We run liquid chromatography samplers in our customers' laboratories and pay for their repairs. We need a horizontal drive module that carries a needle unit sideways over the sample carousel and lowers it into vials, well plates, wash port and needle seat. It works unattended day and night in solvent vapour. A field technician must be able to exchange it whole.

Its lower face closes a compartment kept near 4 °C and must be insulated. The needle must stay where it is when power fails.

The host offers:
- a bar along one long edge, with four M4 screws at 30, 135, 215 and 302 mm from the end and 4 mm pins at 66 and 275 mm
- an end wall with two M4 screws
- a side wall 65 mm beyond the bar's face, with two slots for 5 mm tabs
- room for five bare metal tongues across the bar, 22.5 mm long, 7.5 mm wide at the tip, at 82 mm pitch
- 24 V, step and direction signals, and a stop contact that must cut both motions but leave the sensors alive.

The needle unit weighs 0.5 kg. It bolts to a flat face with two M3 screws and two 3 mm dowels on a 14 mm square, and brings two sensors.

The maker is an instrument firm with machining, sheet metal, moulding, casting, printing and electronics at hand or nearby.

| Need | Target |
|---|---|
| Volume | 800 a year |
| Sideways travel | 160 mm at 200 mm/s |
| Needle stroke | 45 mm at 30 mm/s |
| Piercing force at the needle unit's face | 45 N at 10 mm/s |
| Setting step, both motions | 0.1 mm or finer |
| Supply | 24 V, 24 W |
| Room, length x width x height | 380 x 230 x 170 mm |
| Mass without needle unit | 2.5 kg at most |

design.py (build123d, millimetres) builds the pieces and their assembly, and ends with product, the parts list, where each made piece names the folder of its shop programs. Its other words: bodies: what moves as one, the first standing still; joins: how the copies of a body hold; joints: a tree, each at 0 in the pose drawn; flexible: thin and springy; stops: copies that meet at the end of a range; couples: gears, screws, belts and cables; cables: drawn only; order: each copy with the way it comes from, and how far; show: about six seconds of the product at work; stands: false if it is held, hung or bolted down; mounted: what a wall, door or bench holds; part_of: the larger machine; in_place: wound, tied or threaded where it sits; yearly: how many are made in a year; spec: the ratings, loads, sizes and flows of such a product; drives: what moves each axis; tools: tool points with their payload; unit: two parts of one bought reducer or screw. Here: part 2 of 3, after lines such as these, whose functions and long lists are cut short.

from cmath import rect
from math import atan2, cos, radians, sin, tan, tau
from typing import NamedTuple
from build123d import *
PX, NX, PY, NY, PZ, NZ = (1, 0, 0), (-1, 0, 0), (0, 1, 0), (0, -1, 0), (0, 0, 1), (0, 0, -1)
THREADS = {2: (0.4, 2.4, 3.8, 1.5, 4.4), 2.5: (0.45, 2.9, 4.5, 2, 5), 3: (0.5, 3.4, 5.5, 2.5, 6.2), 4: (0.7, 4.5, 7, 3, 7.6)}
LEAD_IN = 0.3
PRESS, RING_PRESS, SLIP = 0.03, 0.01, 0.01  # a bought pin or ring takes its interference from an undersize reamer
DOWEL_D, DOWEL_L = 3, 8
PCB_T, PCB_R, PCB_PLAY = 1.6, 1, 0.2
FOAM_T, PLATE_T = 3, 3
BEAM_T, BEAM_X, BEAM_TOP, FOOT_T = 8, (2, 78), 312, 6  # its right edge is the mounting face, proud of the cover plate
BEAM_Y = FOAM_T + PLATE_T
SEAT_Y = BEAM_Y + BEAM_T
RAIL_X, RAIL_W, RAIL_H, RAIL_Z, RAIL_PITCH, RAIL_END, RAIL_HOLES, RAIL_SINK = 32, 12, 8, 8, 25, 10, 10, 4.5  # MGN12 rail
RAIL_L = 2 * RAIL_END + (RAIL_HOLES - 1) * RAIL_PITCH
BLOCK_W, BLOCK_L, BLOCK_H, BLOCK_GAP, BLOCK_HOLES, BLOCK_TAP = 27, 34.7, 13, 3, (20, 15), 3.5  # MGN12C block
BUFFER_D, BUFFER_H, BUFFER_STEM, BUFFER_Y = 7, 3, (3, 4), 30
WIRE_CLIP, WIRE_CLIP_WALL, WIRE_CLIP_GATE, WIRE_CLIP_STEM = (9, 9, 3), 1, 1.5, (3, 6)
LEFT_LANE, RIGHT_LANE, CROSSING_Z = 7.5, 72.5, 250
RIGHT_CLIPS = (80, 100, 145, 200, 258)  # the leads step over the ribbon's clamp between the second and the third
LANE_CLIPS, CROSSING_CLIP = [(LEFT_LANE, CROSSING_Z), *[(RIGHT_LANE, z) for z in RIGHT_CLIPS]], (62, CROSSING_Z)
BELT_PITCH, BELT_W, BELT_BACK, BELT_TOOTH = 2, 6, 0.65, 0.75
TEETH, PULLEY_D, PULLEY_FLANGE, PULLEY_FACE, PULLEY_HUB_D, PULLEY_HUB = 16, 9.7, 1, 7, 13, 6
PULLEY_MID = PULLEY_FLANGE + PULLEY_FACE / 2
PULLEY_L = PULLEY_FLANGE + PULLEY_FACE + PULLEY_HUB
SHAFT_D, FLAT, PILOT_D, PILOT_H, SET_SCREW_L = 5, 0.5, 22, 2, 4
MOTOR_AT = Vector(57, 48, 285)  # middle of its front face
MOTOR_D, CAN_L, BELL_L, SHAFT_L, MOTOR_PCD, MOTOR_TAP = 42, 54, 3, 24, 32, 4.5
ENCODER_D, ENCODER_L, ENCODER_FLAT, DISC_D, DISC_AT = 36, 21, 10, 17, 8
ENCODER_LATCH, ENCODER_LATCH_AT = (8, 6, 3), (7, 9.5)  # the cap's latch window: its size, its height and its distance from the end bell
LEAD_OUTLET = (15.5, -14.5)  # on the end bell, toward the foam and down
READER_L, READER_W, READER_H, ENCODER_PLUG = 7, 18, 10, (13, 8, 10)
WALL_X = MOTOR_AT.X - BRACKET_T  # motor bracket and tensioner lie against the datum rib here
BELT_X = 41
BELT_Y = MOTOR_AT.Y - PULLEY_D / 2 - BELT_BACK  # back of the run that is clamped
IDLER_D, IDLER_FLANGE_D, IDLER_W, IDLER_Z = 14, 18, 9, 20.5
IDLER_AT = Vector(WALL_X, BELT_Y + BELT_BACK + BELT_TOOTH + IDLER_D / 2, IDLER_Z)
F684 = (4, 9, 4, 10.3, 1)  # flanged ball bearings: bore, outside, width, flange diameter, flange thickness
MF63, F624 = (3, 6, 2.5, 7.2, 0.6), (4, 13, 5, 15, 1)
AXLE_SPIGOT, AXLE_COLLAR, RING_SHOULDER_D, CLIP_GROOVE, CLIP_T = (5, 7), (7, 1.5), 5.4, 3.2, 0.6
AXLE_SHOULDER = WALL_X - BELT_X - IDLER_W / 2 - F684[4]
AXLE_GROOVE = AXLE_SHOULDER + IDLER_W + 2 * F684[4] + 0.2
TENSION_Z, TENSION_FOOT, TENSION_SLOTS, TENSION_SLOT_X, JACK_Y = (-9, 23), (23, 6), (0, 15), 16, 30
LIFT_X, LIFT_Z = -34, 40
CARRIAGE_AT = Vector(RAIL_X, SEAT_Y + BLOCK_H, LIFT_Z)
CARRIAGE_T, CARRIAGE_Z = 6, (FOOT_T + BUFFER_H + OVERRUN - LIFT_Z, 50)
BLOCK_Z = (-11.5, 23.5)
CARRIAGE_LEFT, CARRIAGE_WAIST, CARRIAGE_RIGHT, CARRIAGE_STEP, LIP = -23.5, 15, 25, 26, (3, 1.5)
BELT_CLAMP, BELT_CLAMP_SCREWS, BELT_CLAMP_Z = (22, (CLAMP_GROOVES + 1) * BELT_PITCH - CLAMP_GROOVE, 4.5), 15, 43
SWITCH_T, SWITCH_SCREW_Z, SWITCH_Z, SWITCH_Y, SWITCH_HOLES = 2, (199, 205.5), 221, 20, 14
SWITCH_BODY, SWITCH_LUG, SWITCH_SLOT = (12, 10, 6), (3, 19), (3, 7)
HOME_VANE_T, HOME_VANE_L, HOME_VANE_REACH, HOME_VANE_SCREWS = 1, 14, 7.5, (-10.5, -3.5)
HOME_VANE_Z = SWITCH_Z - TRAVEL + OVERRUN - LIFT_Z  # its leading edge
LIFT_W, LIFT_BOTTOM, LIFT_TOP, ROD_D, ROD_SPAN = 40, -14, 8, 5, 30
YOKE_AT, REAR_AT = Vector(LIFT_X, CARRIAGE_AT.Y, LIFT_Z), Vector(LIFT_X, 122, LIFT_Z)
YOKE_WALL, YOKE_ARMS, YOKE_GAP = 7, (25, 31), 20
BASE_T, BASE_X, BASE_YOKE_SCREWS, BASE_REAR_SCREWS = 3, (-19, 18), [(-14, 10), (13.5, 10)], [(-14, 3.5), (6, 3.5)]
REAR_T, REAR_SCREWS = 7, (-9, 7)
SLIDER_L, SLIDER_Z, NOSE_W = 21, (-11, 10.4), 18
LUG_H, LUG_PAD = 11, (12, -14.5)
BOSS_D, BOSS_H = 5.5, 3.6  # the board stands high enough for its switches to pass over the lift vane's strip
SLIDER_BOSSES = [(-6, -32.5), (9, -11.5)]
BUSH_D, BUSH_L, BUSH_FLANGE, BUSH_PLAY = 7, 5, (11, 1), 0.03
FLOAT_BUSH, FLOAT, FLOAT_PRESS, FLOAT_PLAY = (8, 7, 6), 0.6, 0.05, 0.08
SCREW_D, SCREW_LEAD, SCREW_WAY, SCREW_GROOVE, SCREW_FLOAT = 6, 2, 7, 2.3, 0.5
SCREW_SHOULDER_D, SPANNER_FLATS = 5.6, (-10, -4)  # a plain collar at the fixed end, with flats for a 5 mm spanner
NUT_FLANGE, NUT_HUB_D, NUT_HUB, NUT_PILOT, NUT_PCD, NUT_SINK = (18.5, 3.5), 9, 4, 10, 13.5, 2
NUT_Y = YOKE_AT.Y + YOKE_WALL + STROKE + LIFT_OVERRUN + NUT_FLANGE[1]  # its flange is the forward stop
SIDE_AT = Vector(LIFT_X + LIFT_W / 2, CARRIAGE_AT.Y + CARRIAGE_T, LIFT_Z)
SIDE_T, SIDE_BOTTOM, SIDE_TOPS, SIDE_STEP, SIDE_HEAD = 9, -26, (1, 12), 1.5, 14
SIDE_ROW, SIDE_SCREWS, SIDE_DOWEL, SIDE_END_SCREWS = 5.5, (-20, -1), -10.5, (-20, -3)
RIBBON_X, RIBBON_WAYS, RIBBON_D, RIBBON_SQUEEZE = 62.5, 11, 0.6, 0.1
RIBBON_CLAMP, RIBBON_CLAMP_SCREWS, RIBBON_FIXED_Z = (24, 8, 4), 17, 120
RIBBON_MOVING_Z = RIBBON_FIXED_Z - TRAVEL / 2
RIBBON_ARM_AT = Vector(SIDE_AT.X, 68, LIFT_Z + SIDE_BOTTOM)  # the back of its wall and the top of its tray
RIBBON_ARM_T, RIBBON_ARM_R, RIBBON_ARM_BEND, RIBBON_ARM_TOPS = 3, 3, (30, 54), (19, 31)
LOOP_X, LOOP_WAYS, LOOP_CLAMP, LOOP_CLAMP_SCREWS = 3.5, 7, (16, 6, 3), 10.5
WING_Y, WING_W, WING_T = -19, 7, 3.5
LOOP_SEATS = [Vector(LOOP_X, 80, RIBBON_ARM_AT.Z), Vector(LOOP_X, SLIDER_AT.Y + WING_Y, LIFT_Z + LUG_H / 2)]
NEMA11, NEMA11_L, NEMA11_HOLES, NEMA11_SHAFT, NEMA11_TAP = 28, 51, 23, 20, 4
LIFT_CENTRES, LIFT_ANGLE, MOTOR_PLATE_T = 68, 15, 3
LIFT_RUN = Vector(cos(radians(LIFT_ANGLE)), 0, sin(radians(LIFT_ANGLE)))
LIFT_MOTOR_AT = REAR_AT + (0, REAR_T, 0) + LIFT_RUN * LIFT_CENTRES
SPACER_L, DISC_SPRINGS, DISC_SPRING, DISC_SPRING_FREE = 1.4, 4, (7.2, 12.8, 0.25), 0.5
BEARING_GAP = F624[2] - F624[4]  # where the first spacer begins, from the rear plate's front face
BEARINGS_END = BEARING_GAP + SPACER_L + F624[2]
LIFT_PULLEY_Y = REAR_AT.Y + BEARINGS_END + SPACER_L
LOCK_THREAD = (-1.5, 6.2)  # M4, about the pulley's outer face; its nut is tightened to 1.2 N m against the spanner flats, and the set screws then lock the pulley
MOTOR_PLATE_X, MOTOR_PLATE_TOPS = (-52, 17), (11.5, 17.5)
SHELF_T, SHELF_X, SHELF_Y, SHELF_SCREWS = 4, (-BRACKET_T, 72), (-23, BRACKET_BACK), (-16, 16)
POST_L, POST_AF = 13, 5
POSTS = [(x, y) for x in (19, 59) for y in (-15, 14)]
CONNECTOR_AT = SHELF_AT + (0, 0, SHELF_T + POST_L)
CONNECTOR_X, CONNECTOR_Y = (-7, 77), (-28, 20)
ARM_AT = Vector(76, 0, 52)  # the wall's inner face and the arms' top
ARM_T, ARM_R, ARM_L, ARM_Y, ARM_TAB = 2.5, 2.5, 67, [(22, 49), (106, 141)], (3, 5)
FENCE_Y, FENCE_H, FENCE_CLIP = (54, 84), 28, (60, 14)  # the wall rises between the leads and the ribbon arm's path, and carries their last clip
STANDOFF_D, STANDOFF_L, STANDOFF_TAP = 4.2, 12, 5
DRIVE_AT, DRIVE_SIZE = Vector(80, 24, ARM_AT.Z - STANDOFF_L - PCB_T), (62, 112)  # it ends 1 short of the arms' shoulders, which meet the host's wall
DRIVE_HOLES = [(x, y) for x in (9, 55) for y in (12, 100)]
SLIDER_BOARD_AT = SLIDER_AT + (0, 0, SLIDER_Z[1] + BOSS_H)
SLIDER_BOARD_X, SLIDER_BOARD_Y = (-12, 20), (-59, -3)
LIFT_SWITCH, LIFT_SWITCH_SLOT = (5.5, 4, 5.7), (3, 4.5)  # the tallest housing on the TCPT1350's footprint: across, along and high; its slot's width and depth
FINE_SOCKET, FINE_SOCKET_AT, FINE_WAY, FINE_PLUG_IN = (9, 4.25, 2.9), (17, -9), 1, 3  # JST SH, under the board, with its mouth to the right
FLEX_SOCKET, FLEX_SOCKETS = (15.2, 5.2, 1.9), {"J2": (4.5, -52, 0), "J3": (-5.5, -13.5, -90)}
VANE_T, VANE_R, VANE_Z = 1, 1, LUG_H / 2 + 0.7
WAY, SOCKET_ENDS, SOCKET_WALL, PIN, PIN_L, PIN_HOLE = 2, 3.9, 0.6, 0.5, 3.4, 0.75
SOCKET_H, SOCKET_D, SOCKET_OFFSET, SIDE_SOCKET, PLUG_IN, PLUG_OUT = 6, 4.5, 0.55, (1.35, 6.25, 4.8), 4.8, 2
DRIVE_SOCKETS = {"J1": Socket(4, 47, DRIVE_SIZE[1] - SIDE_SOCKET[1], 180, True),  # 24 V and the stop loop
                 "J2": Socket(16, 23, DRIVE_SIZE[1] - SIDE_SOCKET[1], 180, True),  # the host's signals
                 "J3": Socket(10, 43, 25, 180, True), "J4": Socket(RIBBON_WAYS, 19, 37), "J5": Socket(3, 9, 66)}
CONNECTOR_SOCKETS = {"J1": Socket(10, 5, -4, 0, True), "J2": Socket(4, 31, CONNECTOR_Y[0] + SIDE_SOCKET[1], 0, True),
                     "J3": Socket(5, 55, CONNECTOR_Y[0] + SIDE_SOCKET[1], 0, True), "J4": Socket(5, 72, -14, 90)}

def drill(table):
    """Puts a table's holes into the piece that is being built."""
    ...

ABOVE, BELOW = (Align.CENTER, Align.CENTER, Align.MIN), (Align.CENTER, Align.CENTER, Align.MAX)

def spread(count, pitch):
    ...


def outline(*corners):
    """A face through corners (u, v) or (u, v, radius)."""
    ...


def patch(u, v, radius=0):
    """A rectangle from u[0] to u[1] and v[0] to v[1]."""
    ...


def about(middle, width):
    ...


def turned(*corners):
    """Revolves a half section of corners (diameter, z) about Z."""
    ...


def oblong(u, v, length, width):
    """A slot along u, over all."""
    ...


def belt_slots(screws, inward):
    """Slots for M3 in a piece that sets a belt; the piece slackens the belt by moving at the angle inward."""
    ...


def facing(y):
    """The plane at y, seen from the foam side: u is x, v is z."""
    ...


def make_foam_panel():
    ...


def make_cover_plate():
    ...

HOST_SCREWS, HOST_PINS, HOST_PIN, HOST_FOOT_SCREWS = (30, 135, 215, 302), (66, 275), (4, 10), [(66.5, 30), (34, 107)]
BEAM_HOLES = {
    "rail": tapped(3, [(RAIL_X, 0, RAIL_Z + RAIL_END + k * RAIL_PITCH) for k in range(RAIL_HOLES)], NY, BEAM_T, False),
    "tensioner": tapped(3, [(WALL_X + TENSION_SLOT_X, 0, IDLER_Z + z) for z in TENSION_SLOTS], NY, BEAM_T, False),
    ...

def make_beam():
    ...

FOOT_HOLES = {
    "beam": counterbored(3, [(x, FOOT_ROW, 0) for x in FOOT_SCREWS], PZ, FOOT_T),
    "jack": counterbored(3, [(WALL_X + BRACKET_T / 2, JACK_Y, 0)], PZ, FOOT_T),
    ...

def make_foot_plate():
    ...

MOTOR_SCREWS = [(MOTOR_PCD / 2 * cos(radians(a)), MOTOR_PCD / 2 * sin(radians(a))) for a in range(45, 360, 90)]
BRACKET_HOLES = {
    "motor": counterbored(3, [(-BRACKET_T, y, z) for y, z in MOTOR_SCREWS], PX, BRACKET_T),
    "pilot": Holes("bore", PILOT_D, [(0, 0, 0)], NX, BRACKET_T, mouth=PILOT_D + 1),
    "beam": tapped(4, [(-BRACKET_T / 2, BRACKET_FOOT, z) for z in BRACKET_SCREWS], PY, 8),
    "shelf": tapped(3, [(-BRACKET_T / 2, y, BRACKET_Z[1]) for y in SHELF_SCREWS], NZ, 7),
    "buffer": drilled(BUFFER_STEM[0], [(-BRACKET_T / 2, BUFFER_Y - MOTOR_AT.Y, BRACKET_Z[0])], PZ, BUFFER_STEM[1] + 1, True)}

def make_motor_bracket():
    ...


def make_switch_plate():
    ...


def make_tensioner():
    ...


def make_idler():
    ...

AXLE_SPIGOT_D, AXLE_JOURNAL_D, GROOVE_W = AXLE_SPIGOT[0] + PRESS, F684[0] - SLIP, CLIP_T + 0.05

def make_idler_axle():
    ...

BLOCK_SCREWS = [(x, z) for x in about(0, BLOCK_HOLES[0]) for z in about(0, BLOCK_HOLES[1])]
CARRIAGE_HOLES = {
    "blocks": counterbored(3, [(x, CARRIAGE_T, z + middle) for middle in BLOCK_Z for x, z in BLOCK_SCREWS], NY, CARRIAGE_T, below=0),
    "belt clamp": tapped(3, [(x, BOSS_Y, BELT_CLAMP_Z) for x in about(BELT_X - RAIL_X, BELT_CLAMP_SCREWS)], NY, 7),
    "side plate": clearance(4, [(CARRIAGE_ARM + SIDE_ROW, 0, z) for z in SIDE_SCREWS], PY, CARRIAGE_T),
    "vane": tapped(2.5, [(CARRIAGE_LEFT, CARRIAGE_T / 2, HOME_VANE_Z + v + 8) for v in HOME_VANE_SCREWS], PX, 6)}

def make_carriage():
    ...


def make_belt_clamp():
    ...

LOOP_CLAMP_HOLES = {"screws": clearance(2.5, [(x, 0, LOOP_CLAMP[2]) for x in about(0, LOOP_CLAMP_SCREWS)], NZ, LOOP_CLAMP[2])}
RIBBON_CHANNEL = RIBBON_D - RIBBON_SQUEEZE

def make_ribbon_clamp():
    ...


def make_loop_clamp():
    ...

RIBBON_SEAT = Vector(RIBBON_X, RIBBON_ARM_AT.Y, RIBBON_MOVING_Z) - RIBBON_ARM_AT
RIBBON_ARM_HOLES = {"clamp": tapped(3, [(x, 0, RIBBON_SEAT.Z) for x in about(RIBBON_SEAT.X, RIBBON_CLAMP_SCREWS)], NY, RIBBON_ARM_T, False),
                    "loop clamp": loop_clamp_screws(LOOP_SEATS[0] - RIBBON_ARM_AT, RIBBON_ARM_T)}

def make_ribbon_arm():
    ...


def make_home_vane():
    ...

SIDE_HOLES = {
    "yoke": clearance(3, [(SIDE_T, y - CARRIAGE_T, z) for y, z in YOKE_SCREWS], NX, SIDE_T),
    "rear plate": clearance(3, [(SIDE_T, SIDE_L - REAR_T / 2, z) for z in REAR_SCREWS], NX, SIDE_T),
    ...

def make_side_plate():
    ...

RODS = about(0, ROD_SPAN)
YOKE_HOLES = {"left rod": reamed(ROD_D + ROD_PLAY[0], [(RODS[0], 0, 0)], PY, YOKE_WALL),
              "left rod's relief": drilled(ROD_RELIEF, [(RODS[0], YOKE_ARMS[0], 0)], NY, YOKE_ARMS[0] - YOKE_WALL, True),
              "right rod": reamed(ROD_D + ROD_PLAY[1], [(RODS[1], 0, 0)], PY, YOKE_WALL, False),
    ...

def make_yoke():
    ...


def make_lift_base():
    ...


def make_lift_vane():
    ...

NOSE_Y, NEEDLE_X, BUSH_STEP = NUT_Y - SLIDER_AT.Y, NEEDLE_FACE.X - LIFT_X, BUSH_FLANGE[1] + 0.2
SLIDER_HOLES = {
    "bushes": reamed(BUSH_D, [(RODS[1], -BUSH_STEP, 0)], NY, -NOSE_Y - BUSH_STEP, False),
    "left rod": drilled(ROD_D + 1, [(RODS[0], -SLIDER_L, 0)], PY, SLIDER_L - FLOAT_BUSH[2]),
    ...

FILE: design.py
def make_slider():
    side, nose, (low, high), (pad_x, pad_y) = LIFT_W / 2, NOSE_W / 2, SLIDER_Z, LUG_PAD
    (front, back), tip = about(WING_Y, WING_W), LOOP_X - LIFT_X + LOOP_CLAMP[0] / 2
    with BuildPart() as slider:
        extrude(Plane.XY.offset(low) * outline((NEEDLE_X, 0), (nose, 0), (nose, NOSE_Y), (-nose, NOSE_Y), (-nose, -SLIDER_L, 2.75), (NEEDLE_X, -SLIDER_L)), high - low)
        extrude(patch((nose, side), (NOSE_Y, 0)), LUG_H / 2, both=True)
        extrude(outline((0, 0), (pad_x, 0), (pad_x, pad_y), (nose, pad_y, 2.25), (nose, -SLIDER_L), (0, -SLIDER_L)), high)  # under the board's right boss
        extrude(Plane.XY.offset(LUG_H / 2) * outline((nose, NOSE_Y), (side, NOSE_Y), (side, front, 2.75), (tip, front, 2), (tip, back, 2), (side, back, 2.75), (side, 0), (nose, 0)), -WING_T)
        with Locations(*[(x, y, high) for x, y in SLIDER_BOSSES]):
            Cylinder(BOSS_D / 2, BOSS_H, align=ABOVE)
        extrude(facing(0) * patch((nose, side), SLIDER_Z), BUSH_STEP, mode=Mode.SUBTRACT)  # for the rear bush's flange
        extrude(facing(0) * oblong(RODS[0], 0, *FLOAT_BUSH[:2]), FLOAT_BUSH[2], mode=Mode.SUBTRACT)
        drill(SLIDER_HOLES)
    return slider.part


def make_floating_bush():
    length, width, height = FLOAT_BUSH
    bore = ROD_D + FLOAT_PLAY + FLOAT_PRESS  # pressing it in closes the bore by the interference
    with BuildPart() as bush:
        extrude(oblong(0, 0, length + FLOAT_PRESS, width + FLOAT_PRESS), height)
        chamfer(bush.edges().group_by(Axis.Z)[-1], 0.2)
        extrude(oblong(0, 0, bore + FLOAT, bore), height, mode=Mode.SUBTRACT)
    return bush.part


NEMA11_SCREWS = [(u, v) for u in about(0, NEMA11_HOLES) for v in about(0, NEMA11_HOLES)]
MOTOR_PLATE_SLOTS = [(SIDE_AT.X + SIDE_ROW - LIFT_MOTOR_AT.X, LIFT_Z + z - LIFT_MOTOR_AT.Z) for z in SIDE_END_SCREWS]


def make_lift_motor_plate():
    (left, right), (low, top), bottom = MOTOR_PLATE_X, MOTOR_PLATE_TOPS, LIFT_Z + SIDE_BOTTOM - 1 - LIFT_MOTOR_AT.Z
    with BuildPart() as plate:
        with BuildSketch():
            add(outline((left + 4, bottom, 2), (left + 22, bottom, 3), (right, -top, 3), (right, top, 2), (-right, top, 3), (left + 22, low, 3), (left, low, 1), (left, -top, 2), (left + 4, -top - 5, 2)))
            Circle(PILOT_D / 2 + 0.1, mode=Mode.SUBTRACT)
            with Locations(*NEMA11_SCREWS):
                Circle(THREADS[2.5][1] / 2, mode=Mode.SUBTRACT)
            add(belt_slots(MOTOR_PLATE_SLOTS, 180 + LIFT_ANGLE), mode=Mode.SUBTRACT)
        extrude(amount=MOTOR_PLATE_T)
    return plate.part


SPACER_BORE, SPACER_D = F624[0] + 0.1, 6


def make_pulley_spacer():
    with BuildPart() as spacer:
        turned((SPACER_BORE, 0), (SPACER_D, 0), (SPACER_D, SPACER_L), (SPACER_BORE, SPACER_L))
    return spacer.part


# ---------------------------------------------------------------- boards

def board(x, y, screws, m, sockets=()):
    with BuildPart() as pcb:
        with BuildSketch():
            add(patch(x, y, PCB_R))
            with Locations(*screws):
                Circle((m + PCB_PLAY) / 2, mode=Mode.SUBTRACT)
            for socket in sockets:
                with Locations(*[(p.X, p.Y) for p in socket.pins]):
                    Circle(PIN_HOLE / 2, mode=Mode.SUBTRACT)
        extrude(amount=PCB_T)
    return pcb.part


def make_drive_board():
    return board((0, DRIVE_SIZE[0]), (0, DRIVE_SIZE[1]), DRIVE_HOLES, 3, DRIVE_SOCKETS.values())


def make_connector_board():
    return board(CONNECTOR_X, CONNECTOR_Y, POSTS, 3, CONNECTOR_SOCKETS.values())


def make_slider_board():
    return board(SLIDER_BOARD_X, SLIDER_BOARD_Y, SLIDER_BOSSES, 2.5)


# ---------------------------------------------------------------- bought parts

def key_socket(across, top, depth):
    with BuildSketch(Plane.XY.offset(top), mode=Mode.PRIVATE) as key:
        RegularPolygon(across / 2, 6, major_radius=False)
    extrude(key.sketch, -depth, mode=Mode.SUBTRACT)


def shank(m, length):
    return [(0, -length), (0.76 * m, -length), (m, 0.12 * m - length)]


def make_cap_screw(m, length, washer=0):
    """ISO 4762; with a captive washer if one is given."""
    head, top = THREADS[m][2], washer + m
    with BuildPart() as screw:
        turned(*shank(m, length - washer), (m, 0), *([(7, 0), (7, washer), (head, washer)] if washer else [(head, 0)]), (head, top - m / 10), (head - m / 6, top), (0, top))
        key_socket(THREADS[m][3], top, 0.55 * m)
    return screw.part


def make_pan_screw(m, length):
    """ISO 7045."""
    head, top = {2.5: (5, 2.1), 3: (5.6, 2.4)}[m]
    with BuildPart() as screw:
        turned(*shank(m, length), (m, 0), (head, 0), (head, 0.45 * top), (0.85 * head, 0.78 * top), (0.57 * head, top), (0, top))
        with Locations((0, 0, top)), PolarLocations(0, 2, angular_range=180):
            Box(m, m / 4, top / 2, align=BELOW, mode=Mode.SUBTRACT)
    return screw.part


def make_set_screw():
    """ISO 4026 M3."""
    with BuildPart() as screw:
        turned(*shank(3, SET_SCREW_L), (3, 0), (0, 0))
        key_socket(1.5, 0, 1.5)
    return screw.part


def make_pin(d, length):
    c = d / 10
    with BuildPart() as pin:
        turned((0, 0), (d - 2 * c, 0), (d, c), (d, length - c), (d - 2 * c, length), (0, length))
    return pin.part


def make_sleeve(bore, d, length):
    with BuildPart() as sleeve:
        turned((bore, 0), (d, 0), (d, length), (bore, length))
    return sleeve.part


def make_bush():
    """As sold: its bore is larger by the interference, and closes to the running play in its H7 seat."""
    bore, d, (flange_d, flange) = ROD_D + BUSH_PLAY + PRESS, BUSH_D + PRESS, BUSH_FLANGE
    with BuildPart() as bush:
        turned((bore, -flange), (flange_d, -flange), (flange_d, 0), (d, 0), (d, BUSH_L - flange - LEAD_IN), (d - 2 * LEAD_IN, BUSH_L - flange), (bore, BUSH_L - flange))
    return bush.part


def make_disc_spring():
    """At its free height, from the plane of its rim."""
    bore, d, sheet = DISC_SPRING
    with BuildPart() as spring:
        turned((d, 0), (d, sheet), (bore, DISC_SPRING_FREE), (bore, DISC_SPRING_FREE - sheet))
    return spring.part


def make_wire_clip():
    """The leads are pushed in through its gate; the ribs of its stem are drawn plain"""
    (width, height, length), wall, (stem_d, stem) = WIRE_CLIP, WIRE_CLIP_WALL, WIRE_CLIP_STEM
    with BuildPart() as clip:
        extrude(Plane.XZ * patch(about(0, width), (0, height), 1), length / 2, both=True)
        extrude(Plane.XZ * patch(about(0, width - 2 * wall), (wall, height - wall)), length / 2, both=True, mode=Mode.SUBTRACT)
        extrude(Plane.XZ * patch(about(0, WIRE_CLIP_GATE), (wall, height)), length / 2, both=True, mode=Mode.SUBTRACT)
        turned((0, -stem), (stem_d - 0.8, -stem), (stem_d + 0.1, 1 - stem), (stem_d + 0.1, 0), (0, 0))
    return clip.part


def make_lock_nut():
    """ISO 10511 M4."""
    with BuildPart() as nut:
        with BuildSketch():
            RegularPolygon(3.5, 6, major_radius=False)
        extrude(amount=3.2)
        Cylinder(3.3, 5, align=ABOVE)
        Hole(2)
    return nut.part


def make_clip(groove, outside):
    """DIN 6799."""
    with BuildPart() as clip:
        with BuildSketch():
            Circle(outside / 2)
            Circle(groove / 2, mode=Mode.SUBTRACT)
            add(patch((0, outside), about(0, 0.82 * groove)), mode=Mode.SUBTRACT)
        extrude(amount=CLIP_T)
    return clip.part


def make_standoff():
    """Self-clinching, with a closed head that lies flush in the sheet."""
    with BuildPart() as standoff:
        turned((0, 0), (STANDOFF_D + 0.08, 0), (STANDOFF_D + 0.08, ARM_T), (STANDOFF_D, ARM_T), (STANDOFF_D, STANDOFF_L), (3, STANDOFF_L), (3, STANDOFF_L - STANDOFF_TAP), (0, STANDOFF_L - STANDOFF_TAP))
    return standoff.part


def make_post():
    with BuildPart() as post:
        with BuildSketch():
            RegularPolygon(POST_AF / 2, 6, major_radius=False)
        extrude(amount=POST_L)
        Cylinder(1.5, SHELF_T, align=BELOW)
        with Locations((0, 0, POST_L)):
            Hole(1.5, 7)
    return post.part


def make_buffer():
    stem_d, stem = BUFFER_STEM
    with BuildPart() as buffer:
        turned((0, -stem), (stem_d - 0.6, -stem), (stem_d + 0.4, 1 - stem), (stem_d + 0.4, 0), (BUFFER_D, 0), (BUFFER_D, BUFFER_H - 1), (BUFFER_D - 2, BUFFER_H), (0, BUFFER_H))
    return buffer.part


def parting(size):
    """Where a bearing's rings meet."""
    return size[0] + 0.42 * (size[1] - size[0])


def make_inner_ring(size):
    return make_sleeve(size[0], parting(size), size[2])


def make_outer_ring(size):
    _, d, width, flange_d, flange = size
    with BuildPart() as ring:
        turned((parting(size) + 0.1, 0), (flange_d, 0), (flange_d, flange), (d, flange), (d, width - 0.15), (d - 0.3, width), (parting(size) + 0.1, width))
    return ring.part


def rail_section(play=0):
    half, top = RAIL_W / 2 + play, RAIL_H + play
    side = [(half, 0), (half, 4.5 + play), (half - 1, 5.2 + play), (half - 1, 6 - play), (half, 6.7 - play), (half, top)]
    return outline(*side, *[(-u, v) for u, v in side[::-1]])


def make_rail():
    with BuildPart() as rail:
        extrude(rail_section(), RAIL_L)
        with Locations(*[Plane((0, RAIL_H, RAIL_END + k * RAIL_PITCH), z_dir=PY) for k in range(RAIL_HOLES)]):
            CounterBoreHole(1.75, 3, RAIL_SINK, RAIL_H)
    return rail.part


def make_guide_block():
    with BuildPart() as block:
        extrude(patch(about(0, BLOCK_W), (BLOCK_GAP, BLOCK_H)), 11, both=True)
        extrude(patch(about(0, BLOCK_W - 0.6), (BLOCK_GAP, BLOCK_H - 0.4), 1), BLOCK_L / 2, both=True)  # ball returns and wipers
        extrude(rail_section(0.02), BLOCK_L, both=True, mode=Mode.SUBTRACT)
        with Locations(*[Plane((x, BLOCK_H, z), z_dir=PY) for x, z in BLOCK_SCREWS]):
            Hole(1.5, BLOCK_TAP)
    return block.part


SET_SCREW_Z = PULLEY_L - PULLEY_HUB / 2
SET_SCREWS = [(Vector(PX), FLAT), (Vector(PY), 0)]  # one on the shaft's flat, and one across that locks it


def make_pulley(bore):
    with BuildPart() as pulley:
        with BuildSketch():
            Circle(PULLEY_D / 2)
            with PolarLocations(PULLEY_D / 2 - BELT_TOOTH + 0.55, TEETH):
                Circle(0.58, mode=Mode.SUBTRACT)
        extrude(amount=PULLEY_L)
        Cylinder(PULLEY_HUB_D / 2, PULLEY_FLANGE, align=ABOVE)
        with Locations((0, 0, PULLEY_L)):
            Cylinder(PULLEY_HUB_D / 2, PULLEY_HUB, align=BELOW)
            Hole(bore / 2)
        with Locations(*[Plane(way * PULLEY_HUB_D / 2 + (0, 0, SET_SCREW_Z), z_dir=way) for way, _ in SET_SCREWS]):
            Hole(1.5, PULLEY_HUB_D / 2)
    return pulley.part


def make_belt(far_d, centres):
    """A toothed belt from a pulley at the origin to a wheel on +x; far_d is taken over the belt's lands."""
    near, far = PULLEY_D / 2, far_d / 2
    rise = TEETH * BELT_PITCH / tau - near
    line = belt_line(near + rise, far + rise, centres)
    count = round(line.length / BELT_PITCH)
    tooth = [(-0.5, rise), (-0.25, rise + BELT_TOOTH), (0.25, rise + BELT_TOOTH), (0.5, rise)]
    steps = [(k - count // 2) * BELT_PITCH / line.length % 1 for k in range(count)]
    inside = [at + ahead * u + Vector(PZ).cross(ahead) * v for at, ahead in ((line @ t, line % t) for t in steps) for u, v in tooth]
    with BuildPart() as belt:
        extrude(Face(belt_line(near + BELT_BACK, far + BELT_BACK, centres), [Wire.make_polygon(inside)]).moved(Pos(0, 0, -BELT_W / 2)), BELT_W, PZ)
    return belt.part


def belt_line(r1, r2, centres):
    """Round both wheels, anticlockwise from where the clamped run meets the pulley."""
    u = (r1 - r2) / centres
    v = (1 - u ** 2) ** 0.5
    first = Edge.make_three_point_arc((r1 * u, r1 * v), (-r1, 0), (r1 * u, -r1 * v))
    second = Edge.make_three_point_arc((centres + r2 * u, -r2 * v), (centres + r2, 0), (centres + r2 * u, r2 * v))
    return Wire([first, Edge.make_line(first @ 1, second @ 0), second, Edge.make_line(second @ 1, first @ 0)])


def flat_on_shaft(d, z, side=1):
    extrude(Plane.XY.offset(z[0]) * patch((side * (d / 2 - FLAT), side * d), about(0, d)), z[1] - z[0], mode=Mode.SUBTRACT)


ROTOR_D, MOTOR_L = 22, CAN_L + BELL_L


def make_motor_can():
    with BuildPart() as can:
        turned((SHAFT_D + 0.06, PILOT_H), (PILOT_D - 0.7, PILOT_H), (PILOT_D - 0.04, PILOT_H - LEAD_IN), (PILOT_D - 0.04, 0), (MOTOR_D - 1, 0), (MOTOR_D, -0.5),
               (MOTOR_D, 2.4 - CAN_L), (MOTOR_D - 0.8, 2 - CAN_L), (MOTOR_D, 1.6 - CAN_L), (MOTOR_D, -CAN_L),  # rolled bead
               (ROTOR_D + 0.6, -CAN_L), (ROTOR_D + 0.6, -6), (SHAFT_D + 0.06, -6))
        with Locations(*MOTOR_SCREWS):
            Hole(1.5, MOTOR_TAP)
    return can.part


def make_motor_bell():
    with BuildPart() as bell:
        turned((SHAFT_D + 0.06, -CAN_L), (MOTOR_D, -CAN_L), (MOTOR_D, 0.6 - MOTOR_L), (MOTOR_D - 1.2, -MOTOR_L), (SHAFT_D + 0.06, -MOTOR_L))
        with Locations((*LEAD_OUTLET, -CAN_L)):
            Cylinder(2.2, BELL_L, align=BELOW)
    return bell.part


def make_motor_rotor():
    """Shaft, rotor and the code disc on its hub."""
    disc = -MOTOR_L - DISC_AT
    with BuildPart() as rotor:
        turned((0, SHAFT_L), (SHAFT_D - 2 * LEAD_IN, SHAFT_L), (SHAFT_D, SHAFT_L - LEAD_IN), (SHAFT_D, -6.1), (ROTOR_D, -6.1), (ROTOR_D, 0.1 - CAN_L), (SHAFT_D, 0.1 - CAN_L),
               (SHAFT_D, disc), (DISC_D, disc), (DISC_D, disc - 0.5), (9, disc - 0.5), (9, disc - 6), (0, disc - 6))
        flat_on_shaft(SHAFT_D, (5, SHAFT_L))
    return rotor.part


ENCODER_PLUG_AT = (4, ENCODER_FLAT + 1 + ENCODER_PLUG[1] / 2, -MOTOR_L - 1 - READER_L)


def make_encoder():
    radius, end = ENCODER_D / 2, -MOTOR_L - ENCODER_L
    with BuildPart() as encoder:
        turned((0, -MOTOR_L), (ENCODER_D + 2, -MOTOR_L), (ENCODER_D + 2, -MOTOR_L - 2), (ENCODER_D, -MOTOR_L - 2), (ENCODER_D, -MOTOR_L - 6), (ENCODER_D - 1, -MOTOR_L - 6),
               (ENCODER_D - 1, -MOTOR_L - 6.8), (ENCODER_D, -MOTOR_L - 6.8), (ENCODER_D - 1, end + 3.5), (ENCODER_D - 12, end), (0, end))
        extrude(Plane.XY.offset(-MOTOR_L - 2) * patch(about(0, 2 * ENCODER_D), (ENCODER_FLAT, radius + 1)), -ENCODER_L, mode=Mode.SUBTRACT)
        extrude(Plane.XY.offset(ENCODER_PLUG_AT[2]) * patch(about(1, READER_W), (ENCODER_FLAT - 1, ENCODER_FLAT + READER_H), 1), READER_L + 1)  # reader
        with Locations(*[(way * radius, ENCODER_LATCH_AT[0], -MOTOR_L - ENCODER_LATCH_AT[1]) for way in (1, -1)]):
            Box(*ENCODER_LATCH, mode=Mode.SUBTRACT)
        with Locations(ENCODER_PLUG_AT), GridLocations(2.54, 0, 5, 1):
            Cylinder(0.4, 6, align=BELOW)
        with Locations((0, 0, -MOTOR_L)):
            Hole(DISC_D / 2 + 0.4, DISC_AT + 7)
    return encoder.part


def make_encoder_plug():
    width, height, length = ENCODER_PLUG
    with BuildPart() as plug:
        extrude(patch(about(0, width), about(0, height), 0.5), length)
        with GridLocations(2.54, 0, 5, 1):
            Hole(0.4 - PRESS, 6.5)
        extrude(patch(about(0, 7), (height / 2 - 1, height / 2)), 6, mode=Mode.SUBTRACT)  # key
    return plug.part


LIFT_PLUG_AT = Plane((0, NEMA11 / 2 + SOCKET_H, 4 - NEMA11_L), x_dir=PX, z_dir=PY).location  # under the rear end bell


def make_lift_motor():
    with BuildPart() as motor:
        for start, length, corner in ((0, NEMA11_L, 4), (0, 7, 2), (NEMA11_L - 8, 8, 2)):  # stack and end bells
            with BuildSketch(Plane.XY.offset(-start)) as face:
                Rectangle(NEMA11, NEMA11)
                chamfer(face.vertices(), corner)
            extrude(amount=-length)
        Cylinder(PILOT_D / 2, PILOT_H, align=ABOVE)
        with Locations(*NEMA11_SCREWS):
            Hole(1.25, NEMA11_TAP)
        Hole(SHAFT_D / 2 + 0.03, NEMA11_L - 2)
        with Locations((0, 0, -NEMA11_L / 2)):
            Cylinder(7.8, NEMA11_L - 12, mode=Mode.SUBTRACT)
        extrude(LIFT_PLUG_AT * patch(about(0, socket_width(4)), about(0, SOCKET_D)), -SOCKET_H)
        extrude(LIFT_PLUG_AT * plug_section(4), -PLUG_IN, mode=Mode.SUBTRACT)
    return motor.part


def make_lift_rotor():
    with BuildPart() as rotor:
        turned((0, NEMA11_SHAFT), (SHAFT_D - 2 * LEAD_IN, NEMA11_SHAFT), (SHAFT_D, NEMA11_SHAFT - LEAD_IN), (SHAFT_D, -6.1), (15, -6.1), (15, 6.1 - NEMA11_L),
               (SHAFT_D, 6.1 - NEMA11_L), (SHAFT_D, 2.5 - NEMA11_L), (0, 2.5 - NEMA11_L))
        flat_on_shaft(SHAFT_D, (5, NEMA11_SHAFT))
    return rotor.part


SCREW_PULLEY_END = LIFT_PULLEY_Y + PULLEY_L - REAR_AT.Y


def make_lead_screw():
    """Along z, with z = 0 at the rear plate's front face; the thread is plain, at its major diameter"""
    front, shoulder, end = YOKE_AT.Y - REAR_AT.Y, -F624[4], SCREW_PULLEY_END + LOCK_THREAD[1]
    groove, start = front - MF63[4] - SCREW_FLOAT, front + YOKE_WALL - NUT_HUB
    tip, run_out = groove - GROOVE_W - 0.8, SCREW_PULLEY_END + LOCK_THREAD[0]
    floating, fixed = MF63[0] - SLIP, F624[0] - SLIP  # the rings slide on both journals
    with BuildPart() as screw:
        turned((0, tip), (floating - 2 * LEAD_IN, tip), (floating, tip + LEAD_IN), (floating, groove - GROOVE_W), (SCREW_GROOVE, groove - GROOVE_W), (SCREW_GROOVE, groove),
               (floating, groove), (floating, start), (SCREW_D - 1, start), (SCREW_D, start + 0.5), (SCREW_D, shoulder - 0.2), (SCREW_SHOULDER_D, shoulder), (fixed, shoulder),
               (fixed, run_out), (F624[0], run_out), (F624[0], end - LEAD_IN), (F624[0] - 2 * LEAD_IN, end), (0, end))
        flat_on_shaft(F624[0], (SCREW_PULLEY_END - PULLEY_HUB + 1, SCREW_PULLEY_END - 1.4))
        for side in (1, -1):
            flat_on_shaft(SCREW_D, SPANNER_FLATS, side)
    return screw.part


def make_lead_nut():
    (flange_d, flange), bore, pilot = NUT_FLANGE, SCREW_D + 0.06, NUT_HUB_D - 0.06
    with BuildPart() as nut:
        turned((bore, -NUT_PILOT), (pilot - 0.6, -NUT_PILOT), (pilot, LEAD_IN - NUT_PILOT), (pilot, 0), (flange_d, 0), (flange_d, flange), (NUT_HUB_D, flange),
               (NUT_HUB_D, flange + NUT_HUB - 0.4), (NUT_HUB_D - 0.8, flange + NUT_HUB), (bore, flange + NUT_HUB))
        with Locations(*[(0, v, flange) for v in about(0, NUT_PCD)]):
            CounterBoreHole(1.1, 2, NUT_SINK, flange)
    return nut.part


def make_home_switch():
    """On its plate at z = 0; the slot opens toward +x, and the vane passes along y."""
    height, width, length = SWITCH_BODY
    slot = RAIL_X + CARRIAGE_LEFT - HOME_VANE_T / 2 - BEAM_X[0]
    with BuildPart() as switch:
        extrude(patch(about(0, width), about(0, length)), height)
        extrude(patch(about(0, 6), about(0, SWITCH_LUG[1]), 2), SWITCH_LUG[0])
        extrude(Plane.XY.offset(slot - SWITCH_SLOT[0] / 2) * patch((width / 2 - SWITCH_SLOT[1], width), about(0, length)), SWITCH_SLOT[0], mode=Mode.SUBTRACT)
        with Locations(*[(0, v) for v in about(0, SWITCH_HOLES)]):
            Hole(1.1)
    return switch.part


def make_lift_switch():
    """On its board at z = 0; the blade passes along y."""
    (width, length, height), (slot, depth) = LIFT_SWITCH, LIFT_SWITCH_SLOT
    with BuildPart() as switch:
        extrude(patch(about(0, width), about(0, length)), height)
        extrude(Plane.XY.offset(height) * patch(about(0, slot), about(0, length)), -depth, mode=Mode.SUBTRACT)
    return switch.part


def socket_width(ways):
    return (ways - 1) * WAY + SOCKET_ENDS


def mouth_of(side):
    """The middle of a socket's mouth; +z is the way out."""
    return Pos(0, -SIDE_SOCKET[1], SIDE_SOCKET[2] / 2) * Rot(90, 0, 0) if side else Pos(0, -SOCKET_OFFSET, SOCKET_H)


def plug_section(ways, grip=0):
    """A plug's nose with its key."""
    u, v = socket_width(ways) / 2 - SOCKET_WALL + grip, SOCKET_D / 2 - SOCKET_WALL + grip
    return outline((-u, -v), (u, -v), (u, v - 0.8), (u - 1, v - 0.8), (u - 1, v), (1 - u, v), (1 - u, v - 0.8), (-u, v - 0.8))

def make_socket(ways, side=False):
    behind, ahead, height = SIDE_SOCKET
    with BuildPart() as socket:
        extrude(patch(about(0, socket_width(ways)), (-ahead, behind) if side else about(-SOCKET_OFFSET, SOCKET_D)), height if side else SOCKET_H)
        extrude(mouth_of(side) * plug_section(ways), -PLUG_IN, mode=Mode.SUBTRACT)
        with GridLocations(WAY, 0, ways, 1):
            Box(PIN, PIN, PIN_L, align=BELOW)
    return socket.part


def make_plug(ways):
    with BuildPart() as plug:
        extrude(plug_section(ways, PRESS), -PLUG_IN)
        extrude(patch(about(0, socket_width(ways)), about(0, SOCKET_D)), PLUG_OUT)
    return plug.part


FINE_MOUTH = Pos(0, -FINE_SOCKET[1] / 2, FINE_SOCKET[2] / 2) * Rot(90, 0, 0)


def fine_plug_section(grip=0):
    u, v = FINE_SOCKET[0] / 2 - 0.5 + grip, FINE_SOCKET[2] / 2 - 0.45 + grip
    return outline((-u, -v), (u, -v), (u, v - 0.6), (u - 0.6, v - 0.6), (u - 0.6, v), (0.6 - u, v), (0.6 - u, v - 0.6), (-u, v - 0.6))


def make_slider_socket():
    width, depth, height = FINE_SOCKET
    with BuildPart() as socket:
        extrude(patch(about(0, width), about(0, depth)), height)
        extrude(FINE_MOUTH * fine_plug_section(), -FINE_PLUG_IN, mode=Mode.SUBTRACT)
    return socket.part


def make_slider_plug():
    with BuildPart() as plug:
        extrude(fine_plug_section(PRESS), -FINE_PLUG_IN)
        extrude(patch(about(0, FINE_SOCKET[0]), about(0, FINE_SOCKET[2] - 0.2)), PLUG_OUT)
    return plug.part


def make_flex_socket():
    width, depth, height = FLEX_SOCKET
    with BuildPart() as socket:
        extrude(patch(about(0, width), about(0, depth)), height)
        with Locations((0, -depth / 2, height / 2)):
            Box(11.1, depth, 0.4, mode=Mode.SUBTRACT)
    return socket.part


# ---------------------------------------------------------------- places

def stand(at, up, across=None):
    """A place whose +z points along up and whose +x along across."""
    return Plane(at, x_dir=across, z_dir=up).location


def heads(origin, holes, proud=0):
    """Places of the screws or pins of a set of holes in a piece that stands unturned at origin; proud is what lies between head and mouth."""
    return [stand(Vector(origin) + p - Vector(h.way) * (proud - h.sunk), -Vector(h.way)) for h in [holes] for p in h.at]


BEAM_AT = Vector(0, SEAT_Y, 0)
ON_MOTOR = stand(MOTOR_AT, NX, NY)
ON_ROTOR = stand(MOTOR_AT, NX, PY)
ON_PULLEY = stand((BELT_X - PULLEY_MID, MOTOR_AT.Y, MOTOR_AT.Z), PX, PY)
ON_LIFT_MOTOR = stand(LIFT_MOTOR_AT, PY, PX)
ON_LIFT_PULLEYS = [stand((p.X, LIFT_PULLEY_Y, p.Z), PY, LIFT_RUN) for p in (LIFT_MOTOR_AT, REAR_AT)]
ON_AXLE = stand(IDLER_AT, NX, PY)
ON_SCREW = stand(REAR_AT, PY, LIFT_RUN)
ON_NUT = stand((LIFT_X, NUT_Y, LIFT_Z), NY, PX)
ON_SWITCH = stand((BEAM_X[0], SWITCH_Y, SWITCH_Z), PX, PY)
ON_IDLER_BEARINGS = [ON_AXLE * Pos(0, 0, AXLE_SHOULDER), ON_AXLE * Pos(0, 0, AXLE_SHOULDER + IDLER_W + 2 * F684[4]) * Rot(180, 0, 0)]
ON_SCREW_BEARINGS = [ON_SCREW * Pos(0, 0, -F624[4]), ON_SCREW * Pos(0, 0, BEARINGS_END) * Rot(180, 0, 0)]
ON_DISC_SPRINGS = [ON_SCREW * Pos(0, 0, BEARING_GAP + SPACER_L / 2 + middle) * Rot(turn, 0, 0) * Pos(0, 0, -DISC_SPRING_FREE)  # in pairs, bore to bore
                   for middle in spread(DISC_SPRINGS // 2, 2 * SPACER_L / DISC_SPRINGS) for turn in (0, 180)]
FENCE_CLIP_AT = ARM_AT + (ARM_T, *FENCE_CLIP)
ON_FRONT_BEARING = stand(YOKE_AT - (0, MF63[4], 0), PY, NZ)
ON_SLIDER_SOCKET = Pos(SLIDER_BOARD_AT + FINE_SOCKET_AT) * Rot(0, 0, 90) * Rot(0, 180, 0)
BELT_SPAN = Vector(0, IDLER_AT.Y - MOTOR_AT.Y, IDLER_Z - MOTOR_AT.Z)
PLUGGED = {"harness, upper": Pos(CONNECTOR_AT) * CONNECTOR_SOCKETS["J1"].mouth, "motor": Pos(CONNECTOR_AT) * CONNECTOR_SOCKETS["J2"].mouth,
           "encoder": Pos(CONNECTOR_AT) * CONNECTOR_SOCKETS["J3"].mouth, "harness, lower": Pos(DRIVE_AT) * DRIVE_SOCKETS["J3"].mouth,
           "ribbon": Pos(DRIVE_AT) * DRIVE_SOCKETS["J4"].mouth, "home": Pos(DRIVE_AT) * DRIVE_SOCKETS["J5"].mouth,
           "slider": ON_SLIDER_SOCKET * FINE_MOUTH, "lift motor": ON_LIFT_MOTOR * LIFT_PLUG_AT}
ON_ENCODER_PLUG = ON_MOTOR * Pos(ENCODER_PLUG_AT) * Rot(0, 180, 0)


def set_screw_places(pulley, bore):
    return [pulley * stand(way * (bore / 2 - flat + SET_SCREW_L) + (0, 0, SET_SCREW_Z), way) for way, flat in SET_SCREWS]


# ---------------------------------------------------------------- wiring

RED, DARK, ORANGE, PALE, GREEN, GREY, MAROON = (c + " plastic" for c in ("#93281f", "#1d1718", "#b5492f", "#c9b3a6", "#1f7a52", "#c4c6c6", "#5c1d1e"))
FAN, MOTOR_WAYS, SCREENED_D = 13, 4, 3


def loom(body, corners, bend, count, first, last, ring=0, turns=0, calm=(FAN, FAN)):
    """Wires along one way. first and last: the direction and pitch of their row at each end.
    Between, they lie flat, or on a ring; calm is the length at each end that doesn't twist."""
    path = FilletPolyline(*corners, radius=bend).wire()
    steps = 3 * round(path.length / 3)
    points, ahead, across = [path @ (k / steps) for k in range(steps + 1)], [], [Vector(first[0])]
    for k in range(steps + 1):
        ahead.append((points[min(k + 1, steps)] - points[max(k - 1, 0)]).normalized())
        across.append((across[-1] - ahead[k] * across[-1].dot(ahead[k])).normalized())
    twist = atan2(ahead[-1].cross(across[-1]).dot(Vector(last[0])), across[-1].dot(Vector(last[0]))) + tau * turns
    ease = lambda t: (1 - cos(min(max(t, 0), 1) * tau / 2)) / 2
    section = [rect(ring, tau * (k + 0.25) / count) for k in range(count)]
    wires = []
    for place, seat in zip(spread(count, 1), sorted(section, key=lambda seat: seat.real)):
        lying, line = seat if ring else place * RIBBON_D, []
        for k in range(steps + 1):
            start, end = 1 - ease(k / FAN), 1 - ease((steps - k) / FAN)
            offset = lying + sum(share * (place * row[1] - lying) for share, row in ((start, first), (end, last)) if row[1])
            offset *= rect(1, twist * ease((k - calm[0]) / (steps - sum(calm))))
            line.append(points[k] + across[k + 1] * offset.real + ahead[k].cross(across[k + 1]) * offset.imag)
        wires.append([[body, rounded(line[k]), rounded((line[min(k + 1, steps)] - line[max(k - 1, 0)]).normalized())] for k in range(0, steps + 1, 3)])
    return wires


def rounded(vector):
    return [round(v, 2) for v in vector]


def wire_face(name, out=0, along=0):
    """Where the wires leave a plug, or a point further out, or along its row."""
    return (PLUGGED[name] * Pos(along, 0, PLUG_OUT + out)).position


def middle(wires):
    return sum((Vector(wire[-1][1]) for wire in wires), Vector()) / len(wires)


def ribbon_wires():
    """From the drive board up the beam, round the travel's loop and along the arm; there four ways go to the lift motor, and seven round the lift's loop to the slider."""
    fixed, moving, half = SEAT_Y + RIBBON_CHANNEL / 2, RIBBON_ARM_AT.Y + RIBBON_CHANNEL / 2, RIBBON_CLAMP[1] / 2
    bend = wire_face("ribbon", 10)
    lane = bend.Y - 15
    rising = loom("frame", [wire_face("ribbon"), bend, (bend.X, lane, bend.Z), (RIBBON_X, lane, bend.Z), (RIBBON_X, fixed, bend.Z), (RIBBON_X, fixed, RIBBON_FIXED_Z - half)],
                  6, RIBBON_WAYS, (NX, WAY), (NX, 0))
    # The travel's loop is 170 long between its clamps and keeps a radius of 27; only its two ends are given
    clamped = [[["frame", (RIBBON_X + x, fixed, RIBBON_FIXED_Z + half), PZ], ["carriage", (RIBBON_X + x, moving, RIBBON_MOVING_Z + half), NZ]] for x in spread(RIBBON_WAYS, -RIBBON_D)]
    split = Vector(46, moving + 0.1, RIBBON_MOVING_Z - 13)
    crossing = loom("carriage", [(RIBBON_X, moving, RIBBON_MOVING_Z - half), (RIBBON_X, split.Y, split.Z), split], 7, RIBBON_WAYS, (NX, 0), (PZ, 0))
    at, bend = middle(crossing[:MOTOR_WAYS]), wire_face("lift motor", 12)
    to_motor = loom("carriage", [at, at - (5, 0, 0), bend, wire_face("lift motor")], 5, MOTOR_WAYS, (PZ, 0), (PX, WAY), calm=(4, 10))
    at, (tray, wing), half = middle(crossing[MOTOR_WAYS:]), [seat + (0, 0, RIBBON_CHANNEL / 2) for seat in LOOP_SEATS], Vector(0, LOOP_CLAMP[1] / 2, 0)
    to_tray = loom("carriage", [at, (20, at.Y, at.Z), (18, tray.Y + 16, tray.Z + 3), tray + (0, 16, 0), tray + half], 6, LOOP_WAYS, (PZ, 0), (NX, 0), calm=(26, 24))
    # The lift's loop is 76 long between its clamps and keeps a radius of 16; only its two ends are given
    rolling = [[["carriage", rounded(tray - half + (x, 0, 0)), NY], ["slider", rounded(wing - half + (x, 0, 0)), PY]] for x in spread(LOOP_WAYS, -RIBBON_D)]
    face = wire_face("slider")
    to_slider = loom("slider", [wing + half, (wing.X, face.Y, wing.Z), wire_face("slider", 3), face], 5, LOOP_WAYS, (NX, 0), (NY, FINE_WAY), calm=(0, 0))
    tails = [wire[1:] for wire in to_motor] + [a[1:] + b + c for a, b, c in zip(to_tray, rolling, to_slider)]
    return [a + b + c + d for a, b, c, d in zip(rising, clamped, crossing, tails)]


def clipped_way(across, high, beyond):
    """A lead's way from the beam's third clip: over the ribbon's clamp, through the two lowest clips, clear of the mounting face, and through the fence's clip.
    across and high: where it lies in the beam's clips. It is cut to this length, which is too short to reach the ribbon arm's path."""
    x, y, (_, below, above, *_) = RIGHT_LANE + across, SEAT_Y + high, RIGHT_CLIPS
    held = FENCE_CLIP_AT + (WIRE_CLIP[1] / 2 + across, 0, high - WIRE_CLIP[1] / 2)
    return [(x, y, above - 7), (x, y + 7, RIBBON_FIXED_Z + 7), (x, y + 7, RIBBON_FIXED_Z - 5), (x, y, below + 5),
            (x, y, held.Z + 2), (x, SEAT_Y + 16, held.Z + 2), held - (0, 12, 0), held + (0, beyond, 0)]


def harness_way(along, across, high, beyond, *over_board):
    """From the connector board down the clips and over the drive board."""
    upper, x, y = wire_face("harness, upper", 0, along), RIGHT_LANE + across, SEAT_Y + high
    return [upper, (upper.X, y - 6, upper.Z), ((upper.X + x) / 2, y, BEAM_TOP + 3), (x, y, BEAM_TOP - 14), *clipped_way(across, high, beyond), *over_board,
            wire_face("harness, lower", 11, along), wire_face("harness, lower", 0, along)]


def cables():
    outlet = (ON_MOTOR * Pos(*LEAD_OUTLET, -MOTOR_L)).position
    motor = loom("frame", [outlet, (138, outlet.Y, 270), (137.5, 28, 296), (128, 18, 309), (110, 12, 322), wire_face("motor", 10), wire_face("motor")], 7, 4, (PY, 0), (PX, WAY), 0.95, 2, (4, 18))
    reader = (ON_ENCODER_PLUG * Pos(0, 0, ENCODER_PLUG[2])).position
    encoder = loom("frame", [reader, reader + (7.5, 0, 0), (138.5, 28, 302), (129, 19, 313), wire_face("encoder", 9), wire_face("encoder")], 6, 5, (PY, WAY), (NX, WAY), 0.8)
    phases = loom("frame", harness_way(-6, -1.8, 2.7, 15, (107, 80, 55), (122, 77, 47)), 7, MOTOR_WAYS, (PX, WAY), (NX, WAY), 0.75, 8)
    screened = loom("frame", harness_way(4, 1.7, 2.7, 11, (104, 75, 53), (116, 77, 46)), 9, 1, (PX, 0), (NX, 0))
    switch, low, high = (ON_SWITCH * Pos(-3, SWITCH_BODY[2] / 2, 10)).position, SEAT_Y + 3, 6.2
    past_rail = RAIL_Z + RAIL_L + 6
    home = loom("frame", [switch, switch + (0, 0, 8), (LEFT_LANE, low, CROSSING_Z - 8), (LEFT_LANE, low, past_rail), (RAIL_X + 9, low, past_rail), (WALL_X - 2, low, CROSSING_Z),
                          (RIGHT_LANE, SEAT_Y + high, CROSSING_Z), *clipped_way(0, high, 14), wire_face("home", 11), wire_face("home")], 4.5, 3, (PX, 0), (PX, WAY), 0.55)
    looms = [(motor, 1.3, [RED, DARK, ORANGE, MAROON]), (encoder, 0.9, [MAROON, DARK, RED, PALE, ORANGE]), (phases, 1, [RED, PALE, ORANGE, MAROON]), (screened, SCREENED_D, [GREEN]),
             (home, 0.9, [RED, DARK, PALE]), (ribbon_wires(), RIBBON_D, [RED] + [GREY] * (RIBBON_WAYS - 1))]
    return [{"d": d, "finish": colour, "through": wire} for wires, d, colours in looms for wire, colour in zip(wires, colours)]


if __name__ == "__main__":
    guide_block, ribbon_clamp, buffer, post = make_guide_block(), make_ribbon_clamp(), make_buffer(), make_post()
    dowel, host_pin, rod = make_pin(DOWEL_D, DOWEL_L), make_pin(*HOST_PIN), make_pin(ROD_D, REAR_AT.Y + REAR_T - YOKE_AT.Y)
    bush, standoff, loop_clamp, wire_clip, disc_spring = make_bush(), make_standoff(), make_loop_clamp(), make_wire_clip(), make_disc_spring()
    inner_ring, outer_ring, motor_pulley, set_screw = make_inner_ring(F684), make_outer_ring(F684), make_pulley(SHAFT_D), make_set_screw()
    rear_inner_ring, rear_outer_ring, spacer, lift_switch = make_inner_ring(F624), make_outer_ring(F624), make_pulley_spacer(), make_lift_switch()
    cap = {size: make_cap_screw(*size) for size in [(2, 5), (2, 6), (3, 6), (3, 8), (3, 10), (3, 16), (4, 10), (4, 12)]}
    sems_8, sems_10, sems_12 = (make_cap_screw(3, length, 0.5) for length in (8, 10, 12))
    pan_25, pan_3 = make_pan_screw(2.5, 6), make_pan_screw(3, 6)
    plug = {ways: make_plug(ways) for ways in (3, 4, 5, RIBBON_WAYS, 10)}
    power_socket, harness_socket, flex_socket = make_socket(4, True), make_socket(10, True), make_flex_socket()
    assembly = Compound(children=[
        Pos(BEAM_AT) * make_beam(),  # Beam-1
        facing(BEAM_Y).location * make_cover_plate(),  # Cover plate-1
        facing(FOAM_T).location * make_foam_panel(),  # Foam panel-1
        *[p * cap[3, 8] for p in heads(BEAM_AT, BEAM_HOLES["cover"])],  # Cover screw
        Pos() * make_foot_plate(),  # Foot plate-1
        *[p * cap[3, 10] for p in heads((0, 0, 0), FOOT_HOLES["beam"])],  # Foot screw
        *[p * dowel for p in heads(BEAM_AT, BEAM_HOLES["foot dowels"], -DOWEL_L / 2)],  # Dowel
        *[p * dowel for p in heads(BEAM_AT, BEAM_HOLES["bracket dowel"], -DOWEL_L / 2)],  # Dowel
        *[p * dowel for p in heads(SIDE_AT, SIDE_HOLES["dowel"], -DOWEL_L / 2)],  # Dowel
        *[p * host_pin for p in heads(BEAM_AT, BEAM_HOLES["host pins"], -BEAM_HOLES["host pins"].depth)],  # Locating pin
        *[p * buffer for p in heads((0, 0, 0), FOOT_HOLES["buffer"]) + heads(MOTOR_AT, BRACKET_HOLES["buffer"])],  # Buffer
        *[stand((x, SEAT_Y, z), PY, PX) * wire_clip for x, z in LANE_CLIPS],  # Wire clip
        stand((CROSSING_CLIP[0], SEAT_Y, CROSSING_CLIP[1]), PY, PZ) * wire_clip,  # Wire clip
        stand(FENCE_CLIP_AT, PX, PZ) * wire_clip,  # Wire clip
        Pos(RAIL_X, SEAT_Y, RAIL_Z) * make_rail(),  # Rail-1
        *[p * cap[3, 10] for p in heads(BEAM_AT, BEAM_HOLES["rail"], RAIL_H - RAIL_SINK)],  # Rail screw
        *[Pos(RAIL_X, SEAT_Y, LIFT_Z + z) * guide_block for z in BLOCK_Z],  # Guide block

        Pos(MOTOR_AT) * make_motor_bracket(),  # Motor bracket-1
        *[p * cap[4, 10] for p in heads(BEAM_AT, BEAM_HOLES["bracket"])],  # Bracket screw
        ON_MOTOR * make_motor_can(),  # Motor can-1
        ON_MOTOR * make_motor_bell(),  # Motor end bell-1
        ON_ROTOR * make_motor_rotor(),  # Motor rotor-1
        ON_MOTOR * make_encoder(),  # Encoder-1
        *[p * cap[3, 8] for p in heads(MOTOR_AT, BRACKET_HOLES["motor"])],  # Motor screw
        *[p * motor_pulley for p in (ON_PULLEY, ON_LIFT_PULLEYS[0])],  # Motor pulley
        *[p * set_screw for on, bore in zip((ON_PULLEY, *ON_LIFT_PULLEYS), (SHAFT_D, SHAFT_D, F624[0])) for p in set_screw_places(on, bore)],  # Set screw
        stand((BELT_X, MOTOR_AT.Y, MOTOR_AT.Z), NX, BELT_SPAN) * make_belt(IDLER_D + 2 * BELT_TOOTH, BELT_SPAN.length),  # Travel belt-1

        Pos(IDLER_AT) * make_tensioner(),  # Tensioner-1
        *[p * sems_12 for p in heads(BEAM_AT, BEAM_HOLES["tensioner"], TENSION_FOOT[1])],  # Tensioner screw
        *[p * cap[3, 16] for p in heads((0, 0, 0), FOOT_HOLES["jack"])],  # Jack screw
        ON_AXLE * make_idler_axle(),  # Idler axle-1
        ON_AXLE * Pos(0, 0, AXLE_SHOULDER + F684[4]) * make_idler(),  # Idler-1
        *[p * inner_ring for p in ON_IDLER_BEARINGS],  # Inner ring
        *[p * outer_ring for p in ON_IDLER_BEARINGS],  # Outer ring
        ON_AXLE * Pos(0, 0, AXLE_GROOVE) * make_clip(CLIP_GROOVE, 7),  # Axle clip-1

        ON_SWITCH * Pos(0, 0, -SWITCH_T) * make_switch_plate(),  # Switch plate-1
        *[p * cap[3, 8] for p in heads(BEAM_AT, BEAM_HOLES["switch"], SWITCH_T)],  # Switch plate screw
        ON_SWITCH * make_home_switch(),  # Home switch-1
        *[ON_SWITCH * Pos(0, v, SWITCH_LUG[0]) * cap[2, 5] for v in about(0, SWITCH_HOLES)],  # Switch screw

        Pos(CARRIAGE_AT) * make_carriage(),  # Carriage-1
        *[p * cap[3, 6] for p in heads(CARRIAGE_AT, CARRIAGE_HOLES["blocks"])],  # Block screw
        stand((BELT_X, BELT_Y, LIFT_Z + BELT_CLAMP_Z), PY, PX) * make_belt_clamp(),  # Belt clamp-1
        *[stand(at, PY, PX) * ribbon_clamp for at in ((RIBBON_X, SEAT_Y, RIBBON_FIXED_Z), RIBBON_ARM_AT + RIBBON_SEAT)],  # Ribbon clamp
        *[p * cap[3, 10] for p in heads(BEAM_AT, BEAM_HOLES["ribbon clamp"], RIBBON_CLAMP[2])],  # Clamp screw
        *[p * cap[3, 8] for p in heads(RIBBON_ARM_AT, RIBBON_ARM_HOLES["clamp"], RIBBON_CLAMP[2])],  # Arm clamp screw
        *[p * cap[3, 10] for p in heads(CARRIAGE_AT, CARRIAGE_HOLES["belt clamp"], BELT_CLAMP[2])],  # Clamp screw
        stand(CARRIAGE_AT + (CARRIAGE_LEFT - HOME_VANE_T, CARRIAGE_T / 2, HOME_VANE_Z), PX, PY) * make_home_vane(),  # Home vane-1
        *[p * pan_25 for p in heads(CARRIAGE_AT, CARRIAGE_HOLES["vane"], HOME_VANE_T)],  # Vane screw

        Pos(SIDE_AT) * make_side_plate(),  # Side plate-1
        *[p * cap[4, 12] for p in heads(CARRIAGE_AT, CARRIAGE_HOLES["side plate"])],  # Side plate screw
        Pos(RIBBON_ARM_AT) * make_ribbon_arm(),  # Ribbon arm-1
        *[p * cap[3, 8] for p in heads(SIDE_AT, SIDE_HOLES["ribbon arm"], RIBBON_ARM_T)],  # Ribbon arm screw
        *[Pos(seat) * loop_clamp for seat in LOOP_SEATS],  # Loop clamp
        *[p * pan_25 for seat in LOOP_SEATS for p in heads(seat, LOOP_CLAMP_HOLES["screws"])],  # Loop clamp screw
        Pos(YOKE_AT) * make_yoke(),  # Yoke-1
        *[p * cap[3, 16] for p in heads(SIDE_AT, SIDE_HOLES["yoke"])],  # Yoke screw
        Pos(SIDE_AT) * make_lift_vane(),  # Lift vane-1
        *[p * pan_25 for p in heads(SIDE_AT, SIDE_HOLES["lift vane"], VANE_T)],  # Lift vane screw
        Pos(YOKE_AT + (0, 0, LIFT_BOTTOM)) * make_lift_base(),  # Lift base-1
        *[p * cap[3, 8] for p in heads(YOKE_AT, YOKE_HOLES["base"], BASE_T) + heads(YOKE_AT, YOKE_HOLES["base, right arm"], BASE_T)],  # Base screw
